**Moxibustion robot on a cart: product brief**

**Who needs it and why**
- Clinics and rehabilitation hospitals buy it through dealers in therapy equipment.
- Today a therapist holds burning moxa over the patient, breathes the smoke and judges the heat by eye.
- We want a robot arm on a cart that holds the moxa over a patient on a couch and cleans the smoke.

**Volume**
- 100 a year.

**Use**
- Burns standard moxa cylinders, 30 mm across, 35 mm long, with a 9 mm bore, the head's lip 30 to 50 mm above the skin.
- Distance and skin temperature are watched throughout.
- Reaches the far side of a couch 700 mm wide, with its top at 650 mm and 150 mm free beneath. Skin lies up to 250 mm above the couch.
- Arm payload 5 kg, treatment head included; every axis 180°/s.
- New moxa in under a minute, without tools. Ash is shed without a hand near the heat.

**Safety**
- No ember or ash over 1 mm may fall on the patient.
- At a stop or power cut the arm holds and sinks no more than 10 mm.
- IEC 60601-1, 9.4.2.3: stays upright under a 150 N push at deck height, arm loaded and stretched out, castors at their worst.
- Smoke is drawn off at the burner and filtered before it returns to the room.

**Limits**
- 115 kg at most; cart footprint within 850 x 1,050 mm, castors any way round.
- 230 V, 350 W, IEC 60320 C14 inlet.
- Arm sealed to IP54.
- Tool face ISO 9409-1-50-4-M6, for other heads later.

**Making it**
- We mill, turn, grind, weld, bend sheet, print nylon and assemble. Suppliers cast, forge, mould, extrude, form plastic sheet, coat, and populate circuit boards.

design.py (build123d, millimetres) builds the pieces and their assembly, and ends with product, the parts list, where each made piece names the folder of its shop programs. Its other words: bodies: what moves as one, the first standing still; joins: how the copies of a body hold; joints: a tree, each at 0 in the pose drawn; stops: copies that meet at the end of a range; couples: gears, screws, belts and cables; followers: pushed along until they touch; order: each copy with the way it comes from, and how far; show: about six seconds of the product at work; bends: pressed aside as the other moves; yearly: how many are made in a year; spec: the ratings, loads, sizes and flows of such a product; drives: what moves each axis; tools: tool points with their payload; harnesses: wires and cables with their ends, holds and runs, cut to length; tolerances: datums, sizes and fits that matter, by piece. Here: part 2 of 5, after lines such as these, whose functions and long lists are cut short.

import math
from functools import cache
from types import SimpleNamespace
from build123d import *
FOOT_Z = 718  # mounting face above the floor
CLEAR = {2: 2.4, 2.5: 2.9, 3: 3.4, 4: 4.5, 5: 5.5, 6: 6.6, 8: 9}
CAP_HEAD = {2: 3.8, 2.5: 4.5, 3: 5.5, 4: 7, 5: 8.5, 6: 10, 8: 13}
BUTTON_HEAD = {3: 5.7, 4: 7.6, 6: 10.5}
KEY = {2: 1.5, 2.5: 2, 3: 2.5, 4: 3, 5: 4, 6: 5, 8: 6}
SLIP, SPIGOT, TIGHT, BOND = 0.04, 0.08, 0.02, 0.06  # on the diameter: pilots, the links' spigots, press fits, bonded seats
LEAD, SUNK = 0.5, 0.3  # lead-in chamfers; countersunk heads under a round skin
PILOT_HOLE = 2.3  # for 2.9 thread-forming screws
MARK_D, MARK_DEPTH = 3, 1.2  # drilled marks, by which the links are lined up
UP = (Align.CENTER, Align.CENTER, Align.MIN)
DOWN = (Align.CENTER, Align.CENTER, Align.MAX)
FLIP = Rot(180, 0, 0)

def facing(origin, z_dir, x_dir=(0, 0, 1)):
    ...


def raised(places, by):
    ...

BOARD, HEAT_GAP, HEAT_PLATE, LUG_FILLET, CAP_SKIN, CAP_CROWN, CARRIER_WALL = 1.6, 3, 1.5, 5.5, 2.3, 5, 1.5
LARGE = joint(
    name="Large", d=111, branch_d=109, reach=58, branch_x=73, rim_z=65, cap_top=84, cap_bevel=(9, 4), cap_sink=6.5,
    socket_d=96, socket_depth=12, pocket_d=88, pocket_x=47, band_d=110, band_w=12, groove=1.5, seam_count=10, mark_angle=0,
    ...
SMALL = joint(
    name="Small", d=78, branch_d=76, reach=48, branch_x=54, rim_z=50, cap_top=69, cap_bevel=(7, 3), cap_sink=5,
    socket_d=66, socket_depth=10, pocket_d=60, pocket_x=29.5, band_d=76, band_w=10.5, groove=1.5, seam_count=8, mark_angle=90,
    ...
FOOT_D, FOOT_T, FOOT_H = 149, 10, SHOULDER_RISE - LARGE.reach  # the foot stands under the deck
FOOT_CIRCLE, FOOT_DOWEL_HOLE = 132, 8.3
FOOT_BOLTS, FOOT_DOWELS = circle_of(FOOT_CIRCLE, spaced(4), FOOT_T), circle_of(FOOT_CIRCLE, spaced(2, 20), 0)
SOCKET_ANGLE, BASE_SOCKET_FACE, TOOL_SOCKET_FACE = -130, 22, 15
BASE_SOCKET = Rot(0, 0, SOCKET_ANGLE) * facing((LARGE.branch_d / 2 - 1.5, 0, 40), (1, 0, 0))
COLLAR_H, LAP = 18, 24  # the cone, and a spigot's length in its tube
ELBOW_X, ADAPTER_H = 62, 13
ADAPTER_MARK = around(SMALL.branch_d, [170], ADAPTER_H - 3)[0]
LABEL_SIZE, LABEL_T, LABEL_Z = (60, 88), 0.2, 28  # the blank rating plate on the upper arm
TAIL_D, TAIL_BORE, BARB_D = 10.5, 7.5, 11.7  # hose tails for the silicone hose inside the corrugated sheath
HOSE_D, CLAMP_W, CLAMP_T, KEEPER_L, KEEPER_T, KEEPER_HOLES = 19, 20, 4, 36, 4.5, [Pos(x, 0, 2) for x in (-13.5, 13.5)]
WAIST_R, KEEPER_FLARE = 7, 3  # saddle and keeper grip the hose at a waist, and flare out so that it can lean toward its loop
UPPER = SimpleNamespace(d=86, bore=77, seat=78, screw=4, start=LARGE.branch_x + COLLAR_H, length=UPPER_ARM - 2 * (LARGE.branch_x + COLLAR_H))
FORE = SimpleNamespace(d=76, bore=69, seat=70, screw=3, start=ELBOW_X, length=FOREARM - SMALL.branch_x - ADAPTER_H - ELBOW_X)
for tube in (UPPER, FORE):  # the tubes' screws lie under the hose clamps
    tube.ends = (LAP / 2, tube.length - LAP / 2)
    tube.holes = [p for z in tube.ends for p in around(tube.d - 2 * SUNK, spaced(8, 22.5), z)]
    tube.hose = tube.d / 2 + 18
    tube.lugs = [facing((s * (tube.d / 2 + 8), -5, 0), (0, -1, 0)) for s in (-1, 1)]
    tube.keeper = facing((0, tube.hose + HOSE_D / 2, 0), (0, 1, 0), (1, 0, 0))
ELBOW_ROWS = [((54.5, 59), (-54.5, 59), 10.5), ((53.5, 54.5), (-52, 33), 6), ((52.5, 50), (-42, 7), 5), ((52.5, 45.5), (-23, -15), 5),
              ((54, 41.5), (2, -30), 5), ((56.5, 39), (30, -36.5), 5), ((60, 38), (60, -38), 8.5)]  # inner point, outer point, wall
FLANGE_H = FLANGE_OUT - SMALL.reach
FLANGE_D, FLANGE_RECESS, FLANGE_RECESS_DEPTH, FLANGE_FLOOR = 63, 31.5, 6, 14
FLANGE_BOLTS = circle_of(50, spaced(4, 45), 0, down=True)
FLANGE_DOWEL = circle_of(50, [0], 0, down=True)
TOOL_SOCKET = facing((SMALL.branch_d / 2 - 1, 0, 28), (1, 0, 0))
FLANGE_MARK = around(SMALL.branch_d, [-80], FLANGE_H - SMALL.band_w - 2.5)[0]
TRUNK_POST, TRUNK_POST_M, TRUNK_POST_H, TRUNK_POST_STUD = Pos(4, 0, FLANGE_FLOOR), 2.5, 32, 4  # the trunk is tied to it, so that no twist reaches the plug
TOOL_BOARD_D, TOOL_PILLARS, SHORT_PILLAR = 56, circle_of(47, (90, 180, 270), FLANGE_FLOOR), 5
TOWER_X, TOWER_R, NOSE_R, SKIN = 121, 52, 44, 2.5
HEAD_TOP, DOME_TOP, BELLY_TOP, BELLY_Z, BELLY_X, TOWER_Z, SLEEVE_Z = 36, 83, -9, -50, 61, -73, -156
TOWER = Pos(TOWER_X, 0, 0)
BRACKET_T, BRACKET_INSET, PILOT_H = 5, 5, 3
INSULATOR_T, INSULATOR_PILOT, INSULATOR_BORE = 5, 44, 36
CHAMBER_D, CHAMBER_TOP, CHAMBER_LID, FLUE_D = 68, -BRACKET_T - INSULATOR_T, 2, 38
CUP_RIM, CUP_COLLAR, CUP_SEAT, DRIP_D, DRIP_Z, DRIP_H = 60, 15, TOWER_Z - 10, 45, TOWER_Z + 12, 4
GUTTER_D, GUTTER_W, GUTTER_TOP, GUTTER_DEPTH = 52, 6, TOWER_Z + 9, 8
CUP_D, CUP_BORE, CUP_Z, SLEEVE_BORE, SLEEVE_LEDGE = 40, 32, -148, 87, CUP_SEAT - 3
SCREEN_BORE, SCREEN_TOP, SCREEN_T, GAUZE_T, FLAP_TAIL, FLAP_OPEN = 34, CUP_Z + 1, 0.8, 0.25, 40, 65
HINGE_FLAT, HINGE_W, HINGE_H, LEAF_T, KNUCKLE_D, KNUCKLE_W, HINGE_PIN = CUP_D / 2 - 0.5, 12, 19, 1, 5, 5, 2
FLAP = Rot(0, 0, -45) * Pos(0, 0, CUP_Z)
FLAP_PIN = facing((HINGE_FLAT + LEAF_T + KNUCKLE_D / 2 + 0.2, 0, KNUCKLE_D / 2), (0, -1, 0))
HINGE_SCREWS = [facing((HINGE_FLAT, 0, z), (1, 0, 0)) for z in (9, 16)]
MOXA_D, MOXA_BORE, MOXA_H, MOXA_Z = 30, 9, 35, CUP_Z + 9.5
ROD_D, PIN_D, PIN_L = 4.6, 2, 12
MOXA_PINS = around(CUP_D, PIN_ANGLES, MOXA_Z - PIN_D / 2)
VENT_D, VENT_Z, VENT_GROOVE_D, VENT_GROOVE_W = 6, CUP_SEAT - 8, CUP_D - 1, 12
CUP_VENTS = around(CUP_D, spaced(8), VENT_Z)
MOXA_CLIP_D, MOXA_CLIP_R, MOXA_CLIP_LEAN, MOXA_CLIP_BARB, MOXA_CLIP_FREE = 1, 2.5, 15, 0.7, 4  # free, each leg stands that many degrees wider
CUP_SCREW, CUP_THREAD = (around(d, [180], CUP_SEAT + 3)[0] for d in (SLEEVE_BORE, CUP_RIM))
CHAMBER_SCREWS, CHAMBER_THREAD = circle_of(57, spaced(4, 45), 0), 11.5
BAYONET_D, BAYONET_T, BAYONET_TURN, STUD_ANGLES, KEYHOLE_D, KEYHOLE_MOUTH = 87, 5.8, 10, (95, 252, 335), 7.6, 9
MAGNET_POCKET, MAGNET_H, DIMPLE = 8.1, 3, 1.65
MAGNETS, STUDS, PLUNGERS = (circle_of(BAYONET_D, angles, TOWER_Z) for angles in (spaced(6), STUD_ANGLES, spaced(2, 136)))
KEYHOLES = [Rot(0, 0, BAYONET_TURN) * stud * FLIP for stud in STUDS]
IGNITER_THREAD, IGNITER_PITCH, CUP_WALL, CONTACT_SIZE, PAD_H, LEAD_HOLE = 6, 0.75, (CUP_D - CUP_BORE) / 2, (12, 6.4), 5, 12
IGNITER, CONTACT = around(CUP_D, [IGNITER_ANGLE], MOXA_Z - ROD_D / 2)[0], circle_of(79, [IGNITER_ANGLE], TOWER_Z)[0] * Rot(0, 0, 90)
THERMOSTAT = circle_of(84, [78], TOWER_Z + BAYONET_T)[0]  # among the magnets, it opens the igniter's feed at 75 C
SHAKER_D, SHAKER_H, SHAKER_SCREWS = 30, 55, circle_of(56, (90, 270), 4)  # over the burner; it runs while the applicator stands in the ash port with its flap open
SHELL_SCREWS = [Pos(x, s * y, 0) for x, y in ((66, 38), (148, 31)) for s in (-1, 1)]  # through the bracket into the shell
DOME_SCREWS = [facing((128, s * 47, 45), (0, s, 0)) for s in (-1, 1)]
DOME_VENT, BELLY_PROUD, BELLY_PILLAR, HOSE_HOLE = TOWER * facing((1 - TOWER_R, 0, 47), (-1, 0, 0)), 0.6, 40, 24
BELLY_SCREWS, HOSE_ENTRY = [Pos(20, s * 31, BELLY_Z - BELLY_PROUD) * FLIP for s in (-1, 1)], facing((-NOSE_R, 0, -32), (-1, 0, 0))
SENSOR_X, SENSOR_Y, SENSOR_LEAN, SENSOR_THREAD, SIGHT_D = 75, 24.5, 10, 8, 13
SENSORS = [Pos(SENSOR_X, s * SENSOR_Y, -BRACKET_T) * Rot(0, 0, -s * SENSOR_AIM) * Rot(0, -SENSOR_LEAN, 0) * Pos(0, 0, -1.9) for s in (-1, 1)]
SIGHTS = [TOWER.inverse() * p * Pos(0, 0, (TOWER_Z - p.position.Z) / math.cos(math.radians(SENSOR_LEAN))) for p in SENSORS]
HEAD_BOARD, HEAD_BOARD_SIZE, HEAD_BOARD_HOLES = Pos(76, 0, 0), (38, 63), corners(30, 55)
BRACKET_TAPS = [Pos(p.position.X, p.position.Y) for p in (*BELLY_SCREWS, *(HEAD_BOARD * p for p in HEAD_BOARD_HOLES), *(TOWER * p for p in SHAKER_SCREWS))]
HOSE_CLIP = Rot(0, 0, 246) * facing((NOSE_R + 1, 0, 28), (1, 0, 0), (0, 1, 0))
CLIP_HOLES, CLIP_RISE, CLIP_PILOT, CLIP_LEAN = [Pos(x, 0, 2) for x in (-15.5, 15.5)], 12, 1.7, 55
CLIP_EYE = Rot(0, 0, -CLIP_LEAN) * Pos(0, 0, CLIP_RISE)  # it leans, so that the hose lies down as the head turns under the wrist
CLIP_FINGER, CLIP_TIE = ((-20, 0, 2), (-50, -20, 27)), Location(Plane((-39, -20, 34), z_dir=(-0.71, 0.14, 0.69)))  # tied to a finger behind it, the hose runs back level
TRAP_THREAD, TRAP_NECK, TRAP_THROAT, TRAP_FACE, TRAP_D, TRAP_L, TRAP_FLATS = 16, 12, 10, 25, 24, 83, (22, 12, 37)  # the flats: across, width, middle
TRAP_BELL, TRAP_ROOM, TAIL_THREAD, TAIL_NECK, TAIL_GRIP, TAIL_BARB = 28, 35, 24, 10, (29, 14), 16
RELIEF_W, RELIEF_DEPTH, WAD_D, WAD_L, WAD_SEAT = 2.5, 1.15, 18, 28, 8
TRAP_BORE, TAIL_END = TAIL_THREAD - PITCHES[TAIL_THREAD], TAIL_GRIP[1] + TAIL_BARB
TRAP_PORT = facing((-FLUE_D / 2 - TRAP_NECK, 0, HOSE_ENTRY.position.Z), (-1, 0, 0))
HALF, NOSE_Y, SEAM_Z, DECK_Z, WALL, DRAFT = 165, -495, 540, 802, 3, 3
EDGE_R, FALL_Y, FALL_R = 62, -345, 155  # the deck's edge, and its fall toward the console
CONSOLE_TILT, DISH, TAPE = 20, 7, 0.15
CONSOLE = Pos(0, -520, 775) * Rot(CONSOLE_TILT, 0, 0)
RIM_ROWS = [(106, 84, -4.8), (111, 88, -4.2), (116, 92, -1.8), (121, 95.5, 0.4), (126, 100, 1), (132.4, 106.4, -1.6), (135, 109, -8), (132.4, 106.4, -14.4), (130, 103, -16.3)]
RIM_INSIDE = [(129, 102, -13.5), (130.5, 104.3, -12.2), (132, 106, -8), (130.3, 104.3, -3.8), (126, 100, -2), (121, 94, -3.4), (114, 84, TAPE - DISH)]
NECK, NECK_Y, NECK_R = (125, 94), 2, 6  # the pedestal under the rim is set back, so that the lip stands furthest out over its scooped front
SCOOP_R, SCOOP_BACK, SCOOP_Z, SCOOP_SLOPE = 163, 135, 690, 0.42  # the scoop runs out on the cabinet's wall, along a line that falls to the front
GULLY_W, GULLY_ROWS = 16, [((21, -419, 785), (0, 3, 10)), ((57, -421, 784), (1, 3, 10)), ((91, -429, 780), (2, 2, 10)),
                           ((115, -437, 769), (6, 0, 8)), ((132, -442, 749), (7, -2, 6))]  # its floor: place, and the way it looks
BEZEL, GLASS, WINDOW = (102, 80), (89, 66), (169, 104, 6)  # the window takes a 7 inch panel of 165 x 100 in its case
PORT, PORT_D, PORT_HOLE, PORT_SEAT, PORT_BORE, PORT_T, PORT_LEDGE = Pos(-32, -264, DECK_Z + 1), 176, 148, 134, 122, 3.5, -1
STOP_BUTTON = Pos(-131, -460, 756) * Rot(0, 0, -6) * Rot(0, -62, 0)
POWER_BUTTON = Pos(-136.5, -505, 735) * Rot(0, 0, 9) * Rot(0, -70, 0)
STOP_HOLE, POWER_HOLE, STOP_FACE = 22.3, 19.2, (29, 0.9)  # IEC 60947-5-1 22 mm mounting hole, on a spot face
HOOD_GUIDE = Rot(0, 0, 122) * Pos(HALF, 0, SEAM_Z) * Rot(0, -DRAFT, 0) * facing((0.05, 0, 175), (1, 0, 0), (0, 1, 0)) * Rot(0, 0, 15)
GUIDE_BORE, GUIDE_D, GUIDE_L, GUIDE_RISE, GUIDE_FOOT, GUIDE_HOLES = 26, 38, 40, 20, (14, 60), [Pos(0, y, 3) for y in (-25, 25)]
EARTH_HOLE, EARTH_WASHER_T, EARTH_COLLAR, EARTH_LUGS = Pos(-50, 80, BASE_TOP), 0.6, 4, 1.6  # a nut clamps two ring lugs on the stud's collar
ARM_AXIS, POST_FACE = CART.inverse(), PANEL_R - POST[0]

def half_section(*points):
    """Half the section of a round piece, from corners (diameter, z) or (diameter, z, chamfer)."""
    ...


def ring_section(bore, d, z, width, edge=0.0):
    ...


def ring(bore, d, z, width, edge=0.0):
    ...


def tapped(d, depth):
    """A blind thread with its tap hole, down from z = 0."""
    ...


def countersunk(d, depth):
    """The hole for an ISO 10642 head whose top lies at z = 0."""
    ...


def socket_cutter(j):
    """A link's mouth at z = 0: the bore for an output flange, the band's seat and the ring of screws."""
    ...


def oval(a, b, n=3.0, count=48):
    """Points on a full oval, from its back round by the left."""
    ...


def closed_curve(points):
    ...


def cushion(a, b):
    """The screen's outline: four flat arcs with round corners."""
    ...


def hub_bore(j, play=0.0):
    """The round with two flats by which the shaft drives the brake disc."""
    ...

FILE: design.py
def rotor(j):
    """A steel yoke with 16 magnets."""
    with BuildPart() as part:
        with BuildSketch(Plane.XY.offset(j.stack_z - 0.5)):
            Circle(j.stator_bore / 2 - 0.5)
            Circle(j.rotor_bore / 2, mode=Mode.SUBTRACT)
            with PolarLocations(j.stator_bore / 2, 16):
                Rectangle(5, 1, mode=Mode.SUBTRACT)
        extrude(amount=j.stack + 1)
        chamfer(part.edges().filter_by(GeomType.CIRCLE).sort_by(SortBy.RADIUS)[:2], 0.3)
    return part.part


def shaft_seal(j):
    """The lip, which runs on the ground journal, is left out"""
    return ring(j.ball_bore + BOND, j.seal_d + 0.2, j.seal_top - j.seal_w, j.seal_w, 0.3)


def ball_track(j, play):
    d, middle = j.ball_split + play, j.ball_w / 2
    return [(d - 0.7, 0), (d - 0.7, middle - 0.5), (d, middle), (d - 0.7, middle + 0.5), (d - 0.7, j.ball_w)]


def ball_ring(j, d, play):
    with BuildPart() as part:
        revolve(half_section(*ball_track(j, play), (d, j.ball_w, 0.3), (d, 0, 0.3)), Axis.Z)
    return part.part


def wave_spring(j):
    """Four waves, drawn free; squeezed into the gap over the rear bearing they give about 50 N (small: 28 N)."""
    bore, d = j.seal_d, j.ball_d - 0.5
    step = (bore + d) / 8
    with BuildPart() as part:
        with BuildSketch(Plane.XZ):
            with BuildLine():
                for side in (-1, 1):
                    z = side * j.strip / 2
                    for k in range(-2, 3):
                        ThreePointArc(((k - 0.5) * step, z), (k * step, z + 0.9 * (-1) ** k), ((k + 0.5) * step, z))
                    Line((side * 2.5 * step, z), (side * 2.5 * step, -z))
            make_face()
        extrude(amount=d, both=True)
        revolve(ring_section(bore, d, -2, 4), Axis.Z, mode=Mode.INTERSECT)
    return part.part


def brake_magnet(j):
    """Coil pot, armature and counter plate, with the gap for the friction disc."""
    bore, gap, disc = j.ball_bore + 5, j.brake_z + j.brake_h - 3.6, j.brake_circle - 5
    with BuildPart() as part:
        revolve(half_section((bore, j.brake_z), (j.brake_d, j.brake_z, LEAD), (j.brake_d, j.brake_z + j.brake_h, LEAD), (bore, j.brake_z + j.brake_h),
                             (bore, gap + 2.2), (disc, gap + 2.2), (disc, gap), (bore, gap)), Axis.Z)
        with Locations(*j.brake_holes):
            Hole(CLEAR[j.small_screw] / 2)
    return part.part


def brake_disc(j):
    """Its hub slides on the shaft's flats, so that the disc finds its own place in the brake."""
    with BuildPart() as part:
        with Locations((0, 0, j.brake_z + 1)):
            Cylinder(j.ball_bore / 2 + 2, j.brake_h - 2.5, align=UP)
        revolve(ring_section(j.ball_bore, j.brake_circle - 6, j.brake_z + j.brake_h - 3.5, 2), Axis.Z)
        extrude(hub_bore(j), j.shaft_top, mode=Mode.SUBTRACT)
    return part.part


def motor_encoder_ring(j):
    """Its hub is pressed on a round seat of its own, down to the shaft's shoulder and 1 mm clear of the brake hub."""
    hub = j.ball_bore + 3
    with BuildPart() as part:
        revolve(half_section((j.ring_seat, j.ring_z, 0.2), (hub, j.ring_z), (hub, j.encoder_z), (j.outer_ring_d, j.encoder_z), (j.outer_ring_d, j.encoder_top),
                             (j.inner_ring_d + 2, j.encoder_top), (j.inner_ring_d + 2, j.shaft_top), (j.ring_seat, j.shaft_top)), Axis.Z)
    return part.part


def block(length, width, height, align=UP):
    with BuildPart() as part:
        Box(length, width, height, align=align)
    return part.part


def make_tie_mount():
    with BuildPart() as part:
        Box(10, 10, 1, align=UP)
        Box(6, 4, 3.4, align=UP)
        with Locations((0, 0, 1)):
            Box(3.4, 4, 1.4, align=UP, mode=Mode.SUBTRACT)
    return part.part


# ================================================================ Standard parts
def driven(section, across, top, depth):
    with BuildPart() as part:
        revolve(section, Axis.Z)
        with BuildSketch(Plane.XY.offset(top)):
            RegularPolygon(across / 2, 6, major_radius=False)
        extrude(amount=-depth, mode=Mode.SUBTRACT)
    return part.part


@cache
def screw(name):
    """A screw by its catalogue name."""
    kind, size = name.split()
    d, length = map(float, size.lstrip("M").split("x"))
    shank = [(0, -length), (d, -length, 0.12 * d), (d, 0)]
    if kind == "ISO4762":
        return driven(half_section(*shank, (CAP_HEAD[d], 0), (CAP_HEAD[d], d, 0.1 * d), (0, d)), KEY[d], d, 0.55 * d)
    if kind == "ISO10642":
        return driven(half_section(*shank[:2], (d, -0.62 * d), (2.24 * d, 0), (0, 0)), 0.63 * d, 0, 0.44 * d)
    if kind == "ISO7380":
        return driven(half_section(*shank, (BUTTON_HEAD[d], 0), (BUTTON_HEAD[d], 0.1 * d), (0.8 * BUTTON_HEAD[d], 0.38 * d), (0.8 * d, 0.55 * d), (0, 0.55 * d)), 0.63 * d, 0.55 * d, 0.33 * d)
    point = shank if kind == "ISO7045" else [(0, -length), (0.2 * d, -length), (d, 0.8 * d - length), (d, 0)]
    return driven(half_section(*point, (1.9 * d, 0), (1.9 * d, 0.48 * d), (1.25 * d, 0.83 * d), (0, 0.83 * d)), 0.6 * d, 0.83 * d, 0.45 * d)


def pillar(d, height, stud, socket):
    """A hexagon spacer with a stud below and a thread above."""
    with BuildPart() as part:
        with BuildSketch():
            RegularPolygon((d + 2.5) / 2, 6, major_radius=False, rotation=30)
        extrude(amount=height)
        Cylinder(d / 2, stud, align=DOWN)
        with Locations((0, 0, height)):
            Cylinder(d / 2, socket, align=DOWN, mode=Mode.SUBTRACT)
    return part.part


def threaded_body(thread, length, across, collar, nose_d, nose, bore=0):
    """A panel socket, sensor or plug: a thread below z = 0, a hexagon on it, and a round nose."""
    with BuildPart() as part:
        with BuildSketch():
            RegularPolygon(across / 2, 6, major_radius=False)
        extrude(amount=collar)
        Cylinder(thread / 2, length, align=DOWN)
        Cylinder(nose_d / 2, nose, align=UP)
        if bore:
            with Locations((0, 0, nose)):
                Cylinder(bore / 2, 1, align=DOWN, mode=Mode.SUBTRACT)
    return part.part


def panel_nut(d):
    with BuildPart() as part:
        with BuildSketch():
            RegularPolygon(d / 2 + 2, 8, major_radius=False)
            Circle(d / 2, mode=Mode.SUBTRACT)
        extrude(amount=-4)
    return part.part


def make_earth_nut():
    with BuildPart() as part:
        with BuildSketch():
            RegularPolygon(4, 6, major_radius=False)
            Circle(2.5, mode=Mode.SUBTRACT)
        extrude(amount=4.7)
    return part.part


def make_toothed_washer():
    with BuildPart() as part:
        with BuildSketch():
            Circle(5)
            Circle(2.65, mode=Mode.SUBTRACT)
            with PolarLocations(5, 10):
                Rectangle(2.4, 1, mode=Mode.SUBTRACT)
        extrude(amount=-EARTH_WASHER_T)
    return part.part


def rod(d, length, edge):
    with BuildPart() as part:
        revolve(half_section((0, 0), (d, 0, edge), (d, length, edge), (0, length)), Axis.Z)
    return part.part


# ================================================================ Links
def make_base_foot():
    with BuildPart() as part:
        revolve(half_section((98, 0, LEAD), (FOOT_D, 0, LEAD), (FOOT_D, FOOT_T, 1), (LARGE.branch_d, FOOT_T, 2), (LARGE.branch_d, FOOT_H), (LARGE.pocket_d, FOOT_H),
                             (LARGE.pocket_d, 28), (98, 23)), Axis.Z)
        with Locations((0, 0, FOOT_H)):
            add(socket_cutter(LARGE), mode=Mode.SUBTRACT)
        with Locations(*FOOT_BOLTS):
            Hole(CLEAR[8] / 2, FOOT_T)
        with Locations(*FOOT_DOWELS):
            Hole(FOOT_DOWEL_HOLE / 2)
        with Locations(BASE_SOCKET):
            CounterBoreHole(8, BASE_SOCKET_FACE / 2, 0.001, 12)
    return part.part


def link_tube(t):
    with BuildPart() as part:
        revolve(half_section((t.seat, 0, LEAD), (t.d, 0), (t.d, t.length), (t.seat, t.length, LEAD), (t.seat, t.length - LAP - 1), (t.bore, t.length - LAP - 2),
                             (t.bore, LAP + 2), (t.seat, LAP + 1)), Axis.Z)
        with Locations(*t.holes):
            add(countersunk(t.screw, 6), mode=Mode.SUBTRACT)
    return part.part


def make_upper_arm_tube():
    return link_tube(UPPER)


def make_forearm_tube():
    return link_tube(FORE)


def make_rating_plate():
    width, length = LABEL_SIZE
    angle = math.degrees(2 * width / UPPER.d)
    with BuildPart() as part:
        revolve(Rot(0, 0, 180 - angle / 2) * ring_section(UPPER.d, UPPER.d + 2 * LABEL_T, LABEL_Z, length), Axis.Z, angle)
    return part.part


def make_arm_collar():
    """From a large housing's branch (z = 0) to the upper arm tube."""
    j, spigot, top = LARGE, UPPER.seat - SPIGOT, COLLAR_H + LAP
    with BuildPart() as part:
        revolve(half_section((80, -j.socket_depth, LEAD), (j.socket_d - SPIGOT, -j.socket_depth, LEAD), (j.socket_d - SPIGOT, 0.3), (110, 0.3), (110, 2.5), (90, COLLAR_H),
                             (spigot, COLLAR_H), (spigot, top, LEAD), (61.5, top, 1), (61.5, COLLAR_H), (80, 6)), Axis.Z)
        with Locations(*j.seam_holes, *[Pos(0, 0, COLLAR_H) * p for p in UPPER.holes[:8]]):
            Cylinder(j.screw / 2, 15, align=DOWN, mode=Mode.SUBTRACT)
    return part.part


def make_wrist_adapter():
    """From the first wrist housing's branch (z = 0) to the forearm tube."""
    j, spigot, top = SMALL, FORE.seat - SPIGOT, ADAPTER_H + LAP
    with BuildPart() as part:
        revolve(half_section((55, -j.socket_depth, 1), (j.socket_d - SPIGOT, -j.socket_depth, LEAD), (j.socket_d - SPIGOT, 0.3), (FORE.d, 0.3, 0.3), (FORE.d, ADAPTER_H, 0.3),
                             (spigot, ADAPTER_H), (spigot, top, LEAD), (59, top, 1), (59, 2), (55, 0)), Axis.Z)
        with Locations(*j.seam_holes, *[Pos(0, 0, ADAPTER_H) * p for p in FORE.holes[:8]]):
            Cylinder(j.screw / 2, 12, align=DOWN, mode=Mode.SUBTRACT)
        with Locations(ADAPTER_MARK):
            Hole(MARK_D / 2, MARK_DEPTH)
    return part.part


def elbow_bend(hollow=False):
    with BuildPart() as bend:
        for (x0, z0), (x1, z1), wall in ELBOW_ROWS:
            across = Vector(x0 - x1, 0, z0 - z1)
            with BuildSketch(Plane(((x0 + x1) / 2, 0, (z0 + z1) / 2), x_dir=across, z_dir=(across.Z, 0, -across.X))):
                Circle(across.length / 2 - wall * hollow)
        loft()
    return bend.part


ELBOW_MOUTH, ELBOW_END = Pos(0, 0, LARGE.branch_x), facing((ELBOW_X, 0, 0), (1, 0, 0))
ELBOW_NECK, ELBOW_STUB, ELBOW_BORE = LARGE.branch_x - ELBOW_ROWS[0][0][1], ELBOW_X - ELBOW_ROWS[-1][0][0], FORE.d - 2 * ELBOW_ROWS[-1][2]


def make_elbow():
    with BuildPart() as part:
        add(elbow_bend())
        with Locations(ELBOW_MOUTH):
            Cylinder(LARGE.branch_d / 2, ELBOW_NECK, align=DOWN)
        revolve(ELBOW_END * half_section((0, -ELBOW_STUB), (FORE.d, -ELBOW_STUB), (FORE.d, 0), (FORE.seat - SPIGOT, 0), (FORE.seat - SPIGOT, LAP, LEAD), (0, LAP)), Axis.X)
        add(elbow_bend(hollow=True), mode=Mode.SUBTRACT)
        with Locations(ELBOW_MOUTH):
            Cylinder(LARGE.pocket_d / 2, ELBOW_NECK, align=DOWN, mode=Mode.SUBTRACT)
            add(socket_cutter(LARGE), mode=Mode.SUBTRACT)
        with Locations(ELBOW_END * Pos(0, 0, -ELBOW_STUB)):
            Cylinder(ELBOW_BORE / 2, ELBOW_STUB + LAP, align=UP, mode=Mode.SUBTRACT)
        with Locations(*[ELBOW_END * p for p in FORE.holes[:8]]):
            Cylinder(FORE.screw / 2, 9, align=DOWN, mode=Mode.SUBTRACT)
    return part.part


def make_tool_flange():
    j = SMALL
    with BuildPart() as part:
        revolve(half_section((0, FLANGE_RECESS_DEPTH), (FLANGE_RECESS, FLANGE_RECESS_DEPTH), (FLANGE_RECESS, 0, LEAD), (FLANGE_D, 0, LEAD), (FLANGE_D, 6.5), (j.branch_d, 6.5, 2), (j.branch_d, FLANGE_H),
                             (j.pocket_d, FLANGE_H), (j.pocket_d, FLANGE_FLOOR), (0, FLANGE_FLOOR)), Axis.Z)
        with Locations((0, 0, FLANGE_H)):
            add(socket_cutter(j), mode=Mode.SUBTRACT)
        with Locations(*FLANGE_BOLTS):
            add(tapped(6, 9), mode=Mode.SUBTRACT)
        with Locations(*FLANGE_DOWEL):
            Cylinder(3, 8, align=DOWN, mode=Mode.SUBTRACT)
        with Locations(*TOOL_PILLARS):
            add(tapped(3, 6), mode=Mode.SUBTRACT)
        with Locations(TRUNK_POST):
            add(tapped(TRUNK_POST_M, TRUNK_POST_STUD + 1), mode=Mode.SUBTRACT)
        with Locations(TOOL_SOCKET):
            CounterBoreHole(5, TOOL_SOCKET_FACE / 2, 0.001, 10)
        with Locations(FLANGE_MARK):
            Hole(MARK_D / 2, MARK_DEPTH)
    return part.part


def clamp_half(t, side):
    """Half a band round the tube, with a lug at each end."""
    with BuildSketch() as half:
        Circle(t.d / 2 + CLAMP_T)
        RectangleRounded(t.d + 25, 18, 2)
        fillet([v for v in half.vertices() if abs(math.hypot(v.X, v.Y) - t.d / 2 - CLAMP_T) < 0.01], 4)
        if side > 0:
            Rectangle(KEEPER_L - 1, t.hose + HOSE_D / 2, align=(Align.CENTER, Align.MIN))
            fillet(half.vertices().group_by(Axis.Y)[-2], 14)
            with Locations((0, t.hose + HOSE_D / 2)):
                SlotCenterToCenter(HOSE_D, HOSE_D, rotation=90, mode=Mode.SUBTRACT)
        Circle(t.d / 2, mode=Mode.SUBTRACT)
        with Locations((0, side * (t.d + 0.5))):
            Rectangle(2 * t.d, 2 * t.d, mode=Mode.INTERSECT)
    return half.sketch


def hose_saddle(t):
    with BuildPart() as part:
        extrude(clamp_half(t, 1), CLAMP_W / 2, both=True)
        fillet([e for e in part.edges().filter_by(Plane.XY) if abs(e.center().X) < HOSE_D / 2 + 0.1 and e.center().Y > t.d / 2 + CLAMP_T], WAIST_R)
        with Locations(*t.lugs):
            Hole(PILOT_HOLE / 2, 15)
        with Locations(*[t.keeper * p for p in KEEPER_HOLES]):
            Hole(PILOT_HOLE / 2, 11)
    return part.part


def clamp_strap(t):
    with BuildPart() as part:
        extrude(clamp_half(t, -1), CLAMP_W / 2, both=True)
        with Locations(*raised(t.lugs, 4)):
            CounterBoreHole(CLEAR[3] / 2, 3.1, 4, 10)
    return part.part


def make_upper_arm_saddle():
    return hose_saddle(UPPER)


def make_upper_arm_strap():
    return clamp_strap(UPPER)


def make_forearm_saddle():
    return hose_saddle(FORE)


def make_forearm_strap():
    return clamp_strap(FORE)


def make_hose_keeper():
    with BuildPart() as part:
        with BuildSketch():
            RectangleRounded(KEEPER_L, CLAMP_W, 2)
        extrude(amount=KEEPER_T)
        with BuildSketch(Plane.YZ):
            with BuildLine():
                ends = [(s * CLAMP_W / 2, KEEPER_FLARE) for s in (-1, 1)]
                ThreePointArc(ends[0], (0, -0.2), ends[1])
                Polyline(ends[0], (-CLAMP_W, -1), (CLAMP_W, -1), ends[1])
            make_face()
        extrude(amount=HOSE_D / 2, both=True, mode=Mode.SUBTRACT)
        with Locations(*raised(KEEPER_HOLES, 3)):
            CounterBoreHole(CLEAR[3] / 2, 3.1, 3)
    return part.part


def make_tool_board():
    with BuildPart() as part:
        Cylinder(TOOL_BOARD_D / 2, BOARD, align=UP)
        with Locations(*TOOL_PILLARS):
            Hole(CLEAR[3] / 2)
        with Locations(TRUNK_POST):
            Hole(3.2)
    return part.part


# ================================================================ Head
def head_plan(inset=0.0):
    """The nose round the flange and the tower, joined by their tangents."""
    lean = math.degrees(math.asin((TOWER_R - NOSE_R) / TOWER_X))
    side = [Vector(0, 1).rotate(Axis.Z, lean), Vector(0, -1).rotate(Axis.Z, -lean)]
    nose, tower = [s * (NOSE_R - inset) for s in side], [Vector(TOWER_X, 0) + s * (TOWER_R - inset) for s in side]
    with BuildSketch() as plan:
        with BuildLine():
            ThreePointArc(nose[0], (inset - NOSE_R, 0), nose[1])
            Line(nose[1], tower[1])
            ThreePointArc(tower[1], (TOWER_X + TOWER_R - inset, 0), tower[0])
            Line(tower[0], nose[0])
        make_face()
    return plan.sketch


def make_head_bracket():
    with BuildPart() as part:
        extrude(head_plan(BRACKET_INSET), -BRACKET_T)
        revolve(half_section((0, 0), (FLANGE_RECESS - SLIP, 0), (FLANGE_RECESS - SLIP, PILOT_H, LEAD), (0, PILOT_H)), Axis.Z)
        with Locations(TOWER):
            Hole(INSULATOR_PILOT / 2)
        with BuildSketch():
            with Locations(*[(p.position.X, p.position.Y) for p in DOME_SCREWS]):
                SlotOverall(26, 12, rotation=90)  # the shell's lugs pass here
        extrude(amount=-BRACKET_T, mode=Mode.SUBTRACT)
        for places, d in ((FLANGE_BOLTS, CLEAR[6]), (FLANGE_DOWEL, 6), ([TOWER * p for p in CHAMBER_SCREWS], CLEAR[4]), (SHELL_SCREWS, CLEAR[3]),
                          (SENSORS, 12), ([TOWER * CONTACT], LEAD_HOLE), (BRACKET_TAPS, 3)):
            with Locations(*places):
                Hole(d / 2)
    return part.part


def head_body(inset):
    """The shell's outside or inside: the plan, cut back on a slope to the round tower below."""
    with BuildPart() as part:
        extrude(Pos(0, 0, TOWER_Z) * head_plan(inset), HEAD_TOP - TOWER_Z)
        with BuildPart(mode=Mode.SUBTRACT):
            with BuildSketch(Plane.XZ):
                Polygon((-60, TOWER_Z - 1), (TOWER_X - 8, TOWER_Z - 1), (TOWER_X - 8, BELLY_Z + 5 + inset), (BELLY_X, BELLY_Z + inset), (-60, BELLY_Z + inset), align=None)
            extrude(amount=TOWER_R + 1, both=True)
            with Locations(TOWER):
                Cylinder(TOWER_R - inset, 200, mode=Mode.SUBTRACT)
    return part.part


def make_head_shell():
    with BuildPart() as part:
        add(head_body(0))
        with Locations(HOSE_CLIP):
            Box(38, 10, 7, align=DOWN)
        with BuildPart(mode=Mode.SUBTRACT):
            add(head_body(SKIN))
            # Ledges under the bracket
            with Locations(*[p * Pos(0, math.copysign(5.5, p.position.Y), -BRACKET_T) for p in SHELL_SCREWS]):
                Box(9, 19, 10, align=DOWN, mode=Mode.SUBTRACT)
        with Locations((BELLY_X, 0, BELLY_TOP)):
            Box(200, 200, 100, align=(Align.MAX, Align.CENTER, Align.MAX), mode=Mode.SUBTRACT)
        split(bisect_by=Plane.XY.offset(TOWER_Z + 0.6))  # the sleeve seats on the chamber, clear of this rim
        with Locations(*SHELL_SCREWS):
            Cylinder(PILOT_HOLE / 2, BRACKET_T + 11, align=DOWN, mode=Mode.SUBTRACT)
        # Lugs rise into the dome
        with Locations(*raised(DOME_SCREWS, -2.2)):
            with Locations((-6, 0, 0)):
                Box(20, 8, 8, align=DOWN)
            with Locations((-13, 0, 0)):
                Box(6, 8, 5.5, align=UP)
            Hole(PILOT_HOLE / 2, 9)
        with Locations(*[HOSE_CLIP * p for p in CLIP_HOLES]):
            Cylinder(CLIP_PILOT / 2, 12, align=DOWN, mode=Mode.SUBTRACT)
    return part.part


def make_top_cover():
    """A flat lid with the tower's dome; two posts reach down to the bracket."""
    with BuildPart() as part:
        with BuildSketch(Plane.XY.offset(HEAD_TOP + 0.2)):
            add(head_plan())
            Circle(SMALL.d / 2 + 1, mode=Mode.SUBTRACT)
            with Locations((14, 0)):
                Rectangle(100, 120, align=(Align.MAX, Align.CENTER), mode=Mode.SUBTRACT)
        extrude(amount=SKIN)
        for inset, mode in ((1, Mode.ADD), (1 + SKIN, Mode.SUBTRACT)):
            with BuildPart(mode=mode) as dome:
                with Locations(TOWER * Pos(0, 0, DOME_TOP + 1 - inset)):
                    Cylinder(TOWER_R - inset, DOME_TOP - HEAD_TOP - 1, align=DOWN)
                fillet(dome.edges().sort_by(Axis.Z)[-1], 25 - inset)
                if mode == Mode.SUBTRACT:
                    with Locations(*raised(DOME_SCREWS, -2)):
                        Cylinder(5.5, 10, align=UP, mode=Mode.SUBTRACT)
        with Locations(*SHELL_SCREWS[:2]):
            Cylinder(4.8, HEAD_TOP + 2, align=UP)
        with Locations(*raised(SHELL_SCREWS[:2], DOME_TOP)):
            CounterBoreHole(CLEAR[3] / 2, 3.2, DOME_TOP - 3)
        with Locations(*raised(DOME_SCREWS, 5)):
            CounterBoreHole(CLEAR[3] / 2, 3.8, 5, 8)
        with Locations(DOME_VENT):
            Hole(6, 5)  # cooling air
    return part.part


def make_belly_cover():
    with BuildPart() as part:
        for inset, mode in ((-BELLY_PROUD, Mode.ADD), (SKIN - BELLY_PROUD, Mode.SUBTRACT)):
            with BuildPart(mode=mode) as tray:
                extrude(Pos(0, 0, BELLY_Z + inset) * head_plan(inset), BELLY_TOP - 0.3 - BELLY_Z - inset)
                fillet(tray.edges().group_by(Axis.Z)[0], 4 - inset)
        split(bisect_by=Plane.YZ.offset(BELLY_X - 0.3), keep=Keep.BOTTOM)
        with Locations(*BELLY_SCREWS):
            Cylinder(4.5, BELLY_PROUD - BELLY_Z - BRACKET_T - BELLY_PILLAR, align=DOWN)
            Hole(1.8)
        with Locations(HOSE_ENTRY):
            Hole(HOSE_HOLE / 2, 8)
    return part.part


def make_hose_grommet():
    """As it sits in the belly cover's round nose."""
    outer, lip = 2 * (NOSE_R + BELLY_PROUD), 1.5
    with BuildPart() as part:
        with Locations(HOSE_ENTRY):
            Cylinder(HOSE_HOLE / 2 + 2, 16)
        revolve(ring_section(outer - 2 * SKIN, outer, BELLY_Z, -BELLY_Z), Axis.Z, mode=Mode.SUBTRACT)
        with Locations(HOSE_ENTRY):
            Cylinder(HOSE_HOLE / 2, 16)
            Hole(HOSE_HOLE / 2 - lip)
        revolve(ring_section(outer - 2 * (SKIN + lip), outer + 2 * lip, BELLY_Z, -BELLY_Z), Axis.Z, mode=Mode.INTERSECT)
    return part.part


def make_dome_vent():
    with BuildPart() as part:
        revolve(half_section((0, 2), (9, 2), (9, -4), (12 - BOND, -4, 0.3), (12 - BOND, 0), (14, 0), (14, 4, 1), (0, 4)), Axis.Z)
    return part.part


def make_chamber_insulator():
    """Keeps the chamber's heat from the bracket and its sensors."""
    pilot, top = INSULATOR_PILOT - 0.2, PILOT_H - BRACKET_T
    with BuildPart() as part:
        revolve(half_section((INSULATOR_BORE, CHAMBER_TOP, LEAD), (CHAMBER_D, CHAMBER_TOP), (CHAMBER_D, -BRACKET_T), (pilot, -BRACKET_T), (pilot, top, LEAD), (INSULATOR_BORE, top)), Axis.Z)
        with Locations(*CHAMBER_SCREWS):
            Hole(CLEAR[4] / 2)
    return part.part


def contact_slot(play=0.0):
    with BuildSketch(Plane(CONTACT)) as slot:
        SlotOverall(*(size - play for size in CONTACT_SIZE))
    return slot.sketch


def bayonet_slot(angle):
    with BuildSketch() as slot:
        with BuildLine():
            track = CenterArc((0, 0), BAYONET_D / 2, angle, BAYONET_TURN)
        SlotArc(track.edge(), 4.4)
    return slot.sketch


def chamber_blank():
    ledge, roof, pilot = TOWER_Z + BAYONET_T, CHAMBER_TOP - CHAMBER_LID, INSULATOR_BORE - 0.2
    with BuildPart() as part:
        revolve(half_section((0, CHAMBER_TOP + 2), (pilot, CHAMBER_TOP + 2, LEAD), (pilot, CHAMBER_TOP), (CHAMBER_D, CHAMBER_TOP, LEAD), (CHAMBER_D, ledge),
                             (98, ledge, LEAD), (98, TOWER_Z), (CUP_RIM, TOWER_Z, 2), (CUP_RIM, DRIP_Z), (DRIP_D, DRIP_Z), (FLUE_D, DRIP_Z + 15), (FLUE_D, roof), (0, roof)), Axis.Z)
    return part.part


def make_burner_chamber():
    with BuildPart() as part:
        add(chamber_blank())
        revolve(ring_section(CUP_RIM - 2 * GUTTER_W, CUP_RIM, DRIP_Z, DRIP_H), Axis.Z, mode=Mode.SUBTRACT)
        with Locations(*raised(CHAMBER_SCREWS, CHAMBER_TOP)):
            add(tapped(4, CHAMBER_THREAD), mode=Mode.SUBTRACT)
        for places, d, depth in ((MAGNETS, MAGNET_POCKET, MAGNET_H), (raised(SIGHTS, -2), SIGHT_D, BAYONET_T + 4), (PLUNGERS, 6, BAYONET_T), ([THERMOSTAT * FLIP], 4, BAYONET_T)):
            with Locations(*places):
                Cylinder(d / 2, depth, align=UP, mode=Mode.SUBTRACT)
        extrude(contact_slot(), BAYONET_T, mode=Mode.SUBTRACT)
        with Locations(*KEYHOLES):
            CounterSinkHole(KEYHOLE_D / 2, KEYHOLE_MOUTH / 2, BAYONET_T, 90)
        for angle in STUD_ANGLES:
            extrude(Pos(0, 0, TOWER_Z) * bayonet_slot(angle), BAYONET_T, both=True, mode=Mode.SUBTRACT)
        with Locations(TRAP_PORT):
            Cylinder(TRAP_FACE / 2, 5, align=UP, mode=Mode.SUBTRACT)
            Hole(TRAP_THREAD / 2, TRAP_NECK + 3)
    return part.part


def thread_relief(d):
    return ring_section(d - 2 * RELIEF_DEPTH, d + 1, -RELIEF_W, RELIEF_W)


def tar_trap_blank():
    floor = TRAP_L - TRAP_ROOM
    with BuildPart() as part:
        revolve(half_section((TRAP_THROAT, -TRAP_NECK), (TRAP_THREAD, -TRAP_NECK, 1), (TRAP_THREAD, 0), (TRAP_D, 0, LEAD), (TRAP_D, floor - 3), (TRAP_BELL, floor - 1),
                             (TRAP_BELL, TRAP_L, 0.3), (TRAP_BORE, TRAP_L, 1), (TRAP_BORE, floor), (TRAP_THROAT, floor)), Axis.Z)
    return part.part


def make_tar_trap():
    """From the chamber's port (z = 0) to the hose: all smoke passes a plug of glass fibre, and what drips from it stays in the bell."""
    across, width, middle = TRAP_FLATS
    with BuildPart() as part:
        add(tar_trap_blank())
        revolve(thread_relief(TRAP_THREAD), Axis.Z, mode=Mode.SUBTRACT)
        with Locations((0, 0, TRAP_L)):
            Hole(TAIL_THREAD / 2, TAIL_NECK + 3)
        with Locations(*[(0, s * (across + TRAP_D) / 2, middle) for s in (-1, 1)]):
            Box(TRAP_D, TRAP_D, width, mode=Mode.SUBTRACT)
    return part.part


def barb(length):
    """A tail for the 9 mm hose, up from z = 0."""
    with BuildPart() as part:
        revolve(half_section((TAIL_BORE, 0), (TAIL_D, 0), (TAIL_D, length - 5), (BARB_D, length - 5), (TAIL_D - 1, length), (TAIL_BORE, length)), Axis.Z)
    return part.part


def hose_tail_blank():
    grip, top = TAIL_GRIP
    with BuildPart() as part:
        revolve(half_section((WAD_D, -TAIL_NECK), (TAIL_THREAD, -TAIL_NECK, 1), (TAIL_THREAD, 0), (grip, 0, LEAD), (grip, top, 1), (BARB_D, top), (BARB_D, TAIL_END - 5),
                             (TAIL_D - 1, TAIL_END), (TAIL_BORE, TAIL_END), (TAIL_BORE, WAD_SEAT + 0.3 * (WAD_D - TAIL_BORE)), (WAD_D, WAD_SEAT)), Axis.Z)
    return part.part


def make_hose_tail():
    """The trap's knurled screw cap; the wad comes out with it, and stands far enough out of it to be gripped."""
    with BuildPart() as part:
        add(hose_tail_blank())
        revolve(thread_relief(TAIL_THREAD), Axis.Z, mode=Mode.SUBTRACT)
        revolve(ring_section(TAIL_D, BARB_D + 1, TAIL_GRIP[1], TAIL_BARB - 5), Axis.Z, mode=Mode.SUBTRACT)
    return part.part


def make_applicator_sleeve():
    """Of phenolic laminate, so that the cup's heat reaches neither the hand nor the patient through it."""
    with BuildPart() as part:
        revolve(half_section((CUP_RIM - 6, CUP_SEAT), (CUP_RIM, CUP_SEAT), (CUP_RIM, TOWER_Z, LEAD), (108, TOWER_Z, LEAD), (108, TOWER_Z - 5), (93, TOWER_Z - 11),
                             (93, SLEEVE_Z, 1.5), (SLEEVE_BORE, SLEEVE_Z, LEAD), (SLEEVE_BORE, SLEEVE_LEDGE), (CUP_RIM - 6, SLEEVE_LEDGE)), Axis.Z)
        fillet([e for e in part.edges().filter_by(GeomType.CIRCLE) if abs(e.center().Z - TOWER_Z + 11) < 0.1], 12)
        with Locations(*MAGNETS):
            Cylinder(MAGNET_POCKET / 2, MAGNET_H, align=DOWN, mode=Mode.SUBTRACT)
        with Locations(*STUDS):
            add(tapped(3, 8), mode=Mode.SUBTRACT)
        with Locations(*PLUNGERS):
            Cone(0, DIMPLE, DIMPLE, align=DOWN, mode=Mode.SUBTRACT)
        extrude(contact_slot(), -PAD_H, mode=Mode.SUBTRACT)
        for places, d in ((SIGHTS, SIGHT_D), ([CONTACT], VENT_D)):
            with Locations(*places):
                Hole(d / 2)
        with Locations(CUP_SCREW * Pos(0, 0, 12)):
            CounterBoreHole(CLEAR[3] / 2, 3, 12, 28)
    return part.part


def moxa_cup_blank():
    rim, top = CUP_RIM - 0.3, TOWER_Z + CUP_COLLAR
    with BuildPart() as part:
        revolve(half_section((SCREEN_BORE, CUP_Z, 0.3), (CUP_D, CUP_Z, LEAD), (CUP_D, CUP_SEAT), (rim, CUP_SEAT, LEAD), (rim, top - 5), (GUTTER_D + 3, top), (GUTTER_D, top),
                             (GUTTER_D, GUTTER_TOP), (CUP_BORE, GUTTER_TOP, 2), (CUP_BORE, SCREEN_TOP), (SCREEN_BORE, SCREEN_TOP)), Axis.Z)
    return part.part

def make_moxa_cup():
    with BuildPart() as part:
        add(moxa_cup_blank())
        revolve(ring_section(GUTTER_D - 2 * GUTTER_W, GUTTER_D, GUTTER_TOP - GUTTER_DEPTH, GUTTER_DEPTH), Axis.Z, mode=Mode.SUBTRACT)
        revolve(ring_section(VENT_GROOVE_D, CUP_D, VENT_Z - VENT_GROOVE_W / 2, VENT_GROOVE_W), Axis.Z, mode=Mode.SUBTRACT)
        with Locations(FLAP * Pos(HINGE_FLAT + 1, 0, 0)):
            Box(2, CUP_D, HINGE_H + 1, align=UP, mode=Mode.SUBTRACT)
        for places, d in ((CUP_VENTS, VENT_D), ([IGNITER], IGNITER_THREAD), (MOXA_PINS, PIN_D), ([FLAP * p for p in HINGE_SCREWS], 2)):
            with Locations(*places):
                Hole(d / 2, CUP_WALL + 1)
        with Locations(CUP_THREAD):
            add(tapped(3, 8), mode=Mode.SUBTRACT)
    return part.part


def make_ash_screen():
    """A rim with three spokes under the gauze, and the tail that opens it."""
    with BuildPart() as part:
        with BuildSketch() as flap:
            Circle(CUP_D / 2)
            RectangleRounded(FLAP_TAIL, HINGE_W, 3, align=(Align.MIN, Align.CENTER))
            fillet([v for v in flap.vertices() if v.X < CUP_D / 2 and abs(v.Y) > 1], 3)
            Circle(MOXA_D / 2, mode=Mode.SUBTRACT)
            with PolarLocations(CUP_BORE / 4, 3, 60):
                Rectangle(CUP_BORE / 2, 1)
        extrude(amount=-SCREEN_T)
    return part.part


def make_hinge_leaf():
    """The fixed leaf with its two knuckles and the pin; the spring round the pin is left out"""
    with BuildPart() as part:
        with Locations((HINGE_FLAT, 0, 1)):
            Box(LEAF_T, HINGE_W, HINGE_H - 1, align=(Align.MIN, Align.CENTER, Align.MIN))
            Box(3, HINGE_W, 3, align=(Align.MIN, Align.CENTER, Align.MIN))
        with Locations(FLAP_PIN):
            Cylinder(KNUCKLE_D / 2 - 0.2, HINGE_W)
            Cylinder(KNUCKLE_D / 2 + 0.1, KNUCKLE_W + 0.2, mode=Mode.SUBTRACT)
            Cylinder(HINGE_PIN / 2, HINGE_W)
        with Locations(*HINGE_SCREWS):
            Hole(CLEAR[2] / 2)
    return part.part


def make_hinge_wing():
    with BuildPart() as part:
        with Locations((FLAP_PIN.position.X, 0, 0)):
            Box(9, KNUCKLE_W, LEAF_T, align=(Align.MIN, Align.CENTER, Align.MIN))
            with Locations((6, 0, 0)):
                Box(6, HINGE_W, LEAF_T, align=UP)
        with Locations(FLAP_PIN):
            Cylinder(KNUCKLE_D / 2 - 0.1, KNUCKLE_W)
            Hole(HINGE_PIN / 2 + 0.03)
    return part.part


def make_ember_gauze():
    """Woven of 0.125 wire with openings of 0.5, 64% open; it is drawn as a plain disc"""
    with BuildPart() as part:
        Cylinder(SCREEN_BORE / 2 - 0.5, GAUZE_T, align=UP)
    return part.part


def make_vent_gauze():
    """A strip of the same gauze, wound round the cup and spot welded at its lap; it is drawn as a plain band"""
    width = VENT_GROOVE_W - 0.5
    return ring(VENT_GROOVE_D, VENT_GROOVE_D + 2 * GAUZE_T, VENT_Z - width / 2, width)


def moxa_clip_line():
    """A bar over the moxa, a knee in a vent at each side, and two ends to pinch inside the collar."""
    lean = math.radians(MOXA_CLIP_LEAN)
    knee = (CUP_BORE - MOXA_CLIP_D) / 2 + MOXA_CLIP_BARB + MOXA_CLIP_R * (1 / math.cos(lean) - 1)
    side = [(knee - abs(z - VENT_Z) * math.tan(lean), z) for z in (MOXA_Z + MOXA_H + MOXA_CLIP_D, VENT_Z, TOWER_Z + CUP_COLLAR)]
    with BuildLine(Plane.YZ) as line:
        FilletPolyline(*[(-y, z) for y, z in side[::-1]], *side, radius=MOXA_CLIP_R)
    return line.wire()


def bent_wire(path, d):
    with BuildPart() as part:
        with BuildSketch(Plane(path @ 0, z_dir=path % 0)):
            Circle(d / 2)
        sweep(path=path)
    return part.part


def make_moxa_clip():
    return bent_wire(moxa_clip_line(), MOXA_CLIP_D)


def make_ash_shaker():
    """Motor and weight in one closed can, on a flange."""
    foot = SHAKER_SCREWS[0].position
    with BuildPart() as part:
        revolve(half_section((0, 0), (SHAKER_D, 0), (SHAKER_D, SHAKER_H, 1.5), (0, SHAKER_H)), Axis.Z)
        with BuildSketch():
            SlotCenterPoint((0, 0), (foot.X, foot.Y), 10)
        extrude(amount=foot.Z)
        with Locations(*SHAKER_SCREWS):
            Hole(CLEAR[3] / 2)
    return part.part


def make_head_board():
    with BuildPart() as part:
        with BuildSketch():
            RectangleRounded(*HEAD_BOARD_SIZE, 3)
            with Locations((SENSOR_X - HEAD_BOARD.position.X - 2, 0)), GridLocations(0, HEAD_BOARD_SIZE[1], 1, 2):
                SlotOverall(21, 9, rotation=90, mode=Mode.SUBTRACT)  # the sensors' leads rise here
        extrude(amount=BOARD)
        with Locations(*HEAD_BOARD_HOLES):
            Hole(CLEAR[3] / 2)
    return part.part


def make_igniter():
    """A steel plug; its ceramic rod lies under the moxa's face."""
    with BuildPart() as part:
        add(threaded_body(IGNITER_THREAD, CUP_WALL, 8, 3, 5, 5))
        revolve(half_section((0, 0), (ROD_D, 0), (ROD_D, -15, 1), (0, -15)), Axis.Z)
    return part.part


def make_contact_pad():
    with BuildPart() as part:
        extrude(contact_slot(BOND), -PAD_H)
    return part.part


def make_spring_contact():
    """Its two pins are drawn pushed in by the pad"""
    with BuildPart() as part:
        extrude(Pos(0, 0, 0.5) * contact_slot(BOND), BAYONET_T)
        extrude(Pos(0, 0, BAYONET_T) * contact_slot(-2), 3)
        with Locations(CONTACT), GridLocations(5, 0, 2, 1):
            Cylinder(1, 1, align=UP)
    return part.part


def make_ball_plunger():
    return driven(half_section((0, 3.5), (3.56, 3.5), (3.56, 0.5), (3.2, 0.1), (6, 0.1, 0.7), (6, 14, 0.7), (0, 14)), 3, 14, 2.5)


def make_plunger_ball():
    with BuildPart() as part:
        with Locations((0, 0, 0.85)):
            Sphere(1.75)
    return part.part


def make_bayonet_stud():
    return driven(half_section((0, -7), (3, -7, 0.3), (3, 0), (4, 0), (4, 6), (7, 6, 0.3), (7, 9, LEAD), (0, 9)), 2, 9, 2)


def make_hose_clip():
    with BuildPart() as part:
        Box(37, 8, 2, align=UP)
        add(bent_wire(Wire([Edge.make_line(*CLIP_FINGER)]), 4))
        with Locations((CLIP_FINGER[0][0], 0)):
            Box(4, 8, 4, align=UP)
        with BuildSketch(Plane(CLIP_EYE * Rot(90, 0, 0))):
            Circle(CLIP_RISE - 0.2)
            Circle(HOSE_D / 2, mode=Mode.SUBTRACT)
        extrude(amount=4, both=True)
        with Locations(*CLIP_HOLES):
            Hole(1.3, 2)
    return part.part


# ================================================================ Cart: shells
def cabinet_prism(wall, nose):
    """The cabinet's plan with its draft, less wall."""
    with BuildPart() as prism:
        with BuildSketch(Plane.XY.offset(SEAM_Z - 20)):
            with Locations((0, nose / 2)):
                SlotCenterToCenter(-nose, 2 * (HALF + 20 * math.tan(math.radians(DRAFT)) - wall), rotation=90)
        extrude(amount=330, taper=DRAFT)
    return prism.part


@cache
def deck_body(wall):
    """The deck with its round edge, falling away at the front."""
    front, top = FALL_Y - FALL_R + wall, DECK_Z - wall
    with BuildPart() as deck:
        with BuildSketch(Plane.YZ):
            with BuildLine():
                Polyline((front, DECK_Z - FALL_R), (front, 400), (300, 400), (300, top), (FALL_Y, top))
                TangentArc((FALL_Y, top), (front, DECK_Z - FALL_R), tangent=(-1, 0))
            make_face()
        extrude(amount=200, both=True)
        add(cabinet_prism(wall, -700), mode=Mode.INTERSECT)
        sides = [f for f in deck.faces() if abs(f.normal_at().Z - math.sin(math.radians(DRAFT))) < 0.001]
        upper = [e for f in deck.faces() if f not in sides and f.normal_at().Z > -0.5 for e in f.edges()]
        fillet([e for f in sides for e in f.edges() if e in upper], EDGE_R - wall)
    return deck.part


def console_body(wall):
    """The console's pedestal: a tilted seat for screen and rim, and a hollow flank that sweeps out to the cabinet's wall."""
    n, rings = 5, []
    for k in range(n):  # the seat's round edge turns further at the back, where the flank stands steeper to it
        turns = [math.radians(60 + 24 * max(0, p.Y / NECK[1]) ** 2) * k / (n - 1) for p in oval(*NECK)]
        edge = [oval(*(half - NECK_R * (1 - math.sin(t)) for half in NECK))[i] - Vector(0, 0, NECK_R * (1 - math.cos(t))) for i, t in enumerate(turns)]
        rings.append([(CONSOLE * Pos(0, NECK_Y, -DISH) * Pos(p)).position for p in edge])
    plan = [p if p.Y > 0 else q for p, q in zip(oval(SCOOP_R, SCOOP_BACK, 4), oval(SCOOP_R, SCOOP_R, 2))]
    foot, rim = [Vector(p.X, NOSE_Y + p.Y, SCOOP_Z + SCOOP_SLOPE * p.Y) for p in plan], rings[-1]
    straight = [0.3 + 0.4 * (q.X / SCOOP_R) ** 6 for q in foot]  # the flanks, where the buttons sit, are less hollow than the front
    for down in (k / 9 for k in range(1, 11)):
        outs = [share * down + (1 - share) * down ** 4 for share in straight]
        rings.append([Vector(p.X + (q.X - p.X) * out, p.Y + (q.Y - p.Y) * out, p.Z + (q.Z - p.Z) * down) for p, q, out in zip(rim, foot, outs)])

    def outward(row, k):
        if row == 0:
            return Plane(CONSOLE).z_dir
        column = [r[k] for r in rings[row - 1:row + 2]]
        fall = sum(((b - a).normalized() for a, b in zip(column, column[1:])), Vector())
        return fall.cross(rings[row][(k + 1) % len(rim)] - rings[row][k - 1]).normalized()

    skin = [[p - outward(row, k) * wall for k, p in enumerate(points)] for row, points in enumerate(rings)]
    curves = [closed_curve(points) for points in (*skin, [Vector(p.X, p.Y, SEAM_Z - 40) for p in skin[-1]])]
    bands = [Shell.make_loft(curves[:n]), Shell.make_loft(curves[n - 1:-1]), Shell.make_loft(curves[-2:], ruled=True)]
    return Solid(Shell([Face(curves[0]), *(f for band in bands for f in band.faces()), Face(curves[-1])]))


def gully(wall):
    """A floor in the crease behind the console, as the hot sheet can't be drawn into a sharp corner"""
    rows = [(Vector(s * x, y, z), Vector(s * i, j, k).normalized()) for s in (-1, 1) for (x, y, z), (i, j, k) in GULLY_ROWS[::s]]
    with BuildPart() as floor:
        for n, (at, up) in enumerate(rows):
            across = up.cross(rows[min(n + 1, len(rows) - 1)][0] - rows[max(n - 1, 0)][0])
            with BuildSketch(Plane(at - up * wall, x_dir=across, z_dir=across.cross(up))):
                Rectangle(GULLY_W, 8, align=(Align.CENTER, Align.MAX))
        loft()
    return floor.part


@cache
def hood_body(wall):
    """The whole top of the cabinet as a solid: its outside, or with wall the forming tool."""
    with BuildPart() as hood:
        add(console_body(wall))
        add(cabinet_prism(wall, NOSE_Y), mode=Mode.INTERSECT)
        add(deck_body(wall))
        add(gully(wall))
        seat = PORT_D + 2 - wall
        revolve(PORT * half_section((0, -wall), (seat, -wall), (seat + 36, -30 - wall), (0, -30 - wall)), Axis(PORT.position, (0, 0, 1)))
    return hood.part


ARM_HOLE = LARGE.d + 7
# The deck is one skin. It slides on sideways, and the arm's foot passes through a hatch beside the base joint
HATCH_W, HATCH_TOP, HATCH_R, HATCH_GAP = FOOT_D + 11, FOOT_Z + 32, 10, 0.5
HATCH_X = HALF - (HATCH_TOP - HATCH_R - SEAM_Z) * math.tan(math.radians(DRAFT))  # the wall's outside at the hatch's shoulders


def hatch_outline(inset=0.0):
    """The hatch seen from the couch: as wide as the foot below, as the arm's hole above."""
    with BuildSketch(Plane.YZ.offset(ARM_AXIS.position.X)) as outline:
        with Locations((0, HATCH_TOP - inset)):
            RectangleRounded(HATCH_W - 2 * inset, HATCH_TOP - SEAM_Z + 30, HATCH_R - inset, align=(Align.CENTER, Align.MAX))
            Rectangle(ARM_HOLE - 2 * (HATCH_GAP + inset), 2 * (DECK_Z - HATCH_TOP + 10))
    return outline.sketch


def make_top_shell():
    with BuildPart() as part:
        add(hood_body(0))
        split(bisect_by=Plane.XY.offset(SEAM_Z))
        add(hood_body(WALL), mode=Mode.SUBTRACT)
        with Locations(ARM_AXIS * Pos(0, 0, DECK_Z)):
            Hole(ARM_HOLE / 2, 40)
        extrude(hatch_outline(), HALF, mode=Mode.SUBTRACT)
        with Locations(PORT):
            Hole(PORT_HOLE / 2, 10)
        with BuildSketch(Plane(CONSOLE)):
            RectangleRounded(*WINDOW)
        extrude(amount=-DISH - 2 * WALL, mode=Mode.SUBTRACT)
        for place, d in ((STOP_BUTTON, STOP_HOLE), (POWER_BUTTON, POWER_HOLE)):
            with Locations(place):
                Hole(d / 2, 6)
        with Locations(STOP_BUTTON * Pos(0, 0, -STOP_FACE[1])):
            Cylinder(STOP_FACE[0] / 2, 4, align=UP, mode=Mode.SUBTRACT)
        with Locations(*[HOOD_GUIDE * p for p in GUIDE_HOLES]):
            Hole(PILOT_HOLE / 2, 10)
    return part.part


def make_arm_hatch():
    with BuildPart() as part:
        add(deck_body(0))
        extrude(hatch_outline(HATCH_GAP), HALF, mode=Mode.INTERSECT)
        split(bisect_by=Plane.XY.offset(SEAM_Z))
        split(bisect_by=Plane.YZ.offset(ARM_AXIS.position.X + 25))  # blunt horns
        add(deck_body(WALL), mode=Mode.SUBTRACT)
        with Locations(ARM_AXIS * Pos(0, 0, DECK_Z)):
            Hole(ARM_HOLE / 2, 40)
    return part.part


def make_console_rim():
    """A dish with a rolled lip, bonded on the pedestal's seat; the bezel locates it and lies flush in it."""
    outside, inside = ([closed_curve([Vector(p.X, p.Y, z) for p in oval(a, b)]) for a, b, z in rows] for rows in (RIM_ROWS, RIM_INSIDE))
    bands = [Shell.make_loft(outside), Shell.make_loft([outside[-1], inside[0]], ruled=True), Shell.make_loft(inside)]
    with BuildPart() as part:
        add(Solid(Shell([Face(outside[0]), *(f for band in bands for f in band.faces()), Face(inside[-1])])))
        extrude(cushion(BEZEL[0] + 0.4, BEZEL[1] + 0.4), -DISH, mode=Mode.SUBTRACT)
    return part.part
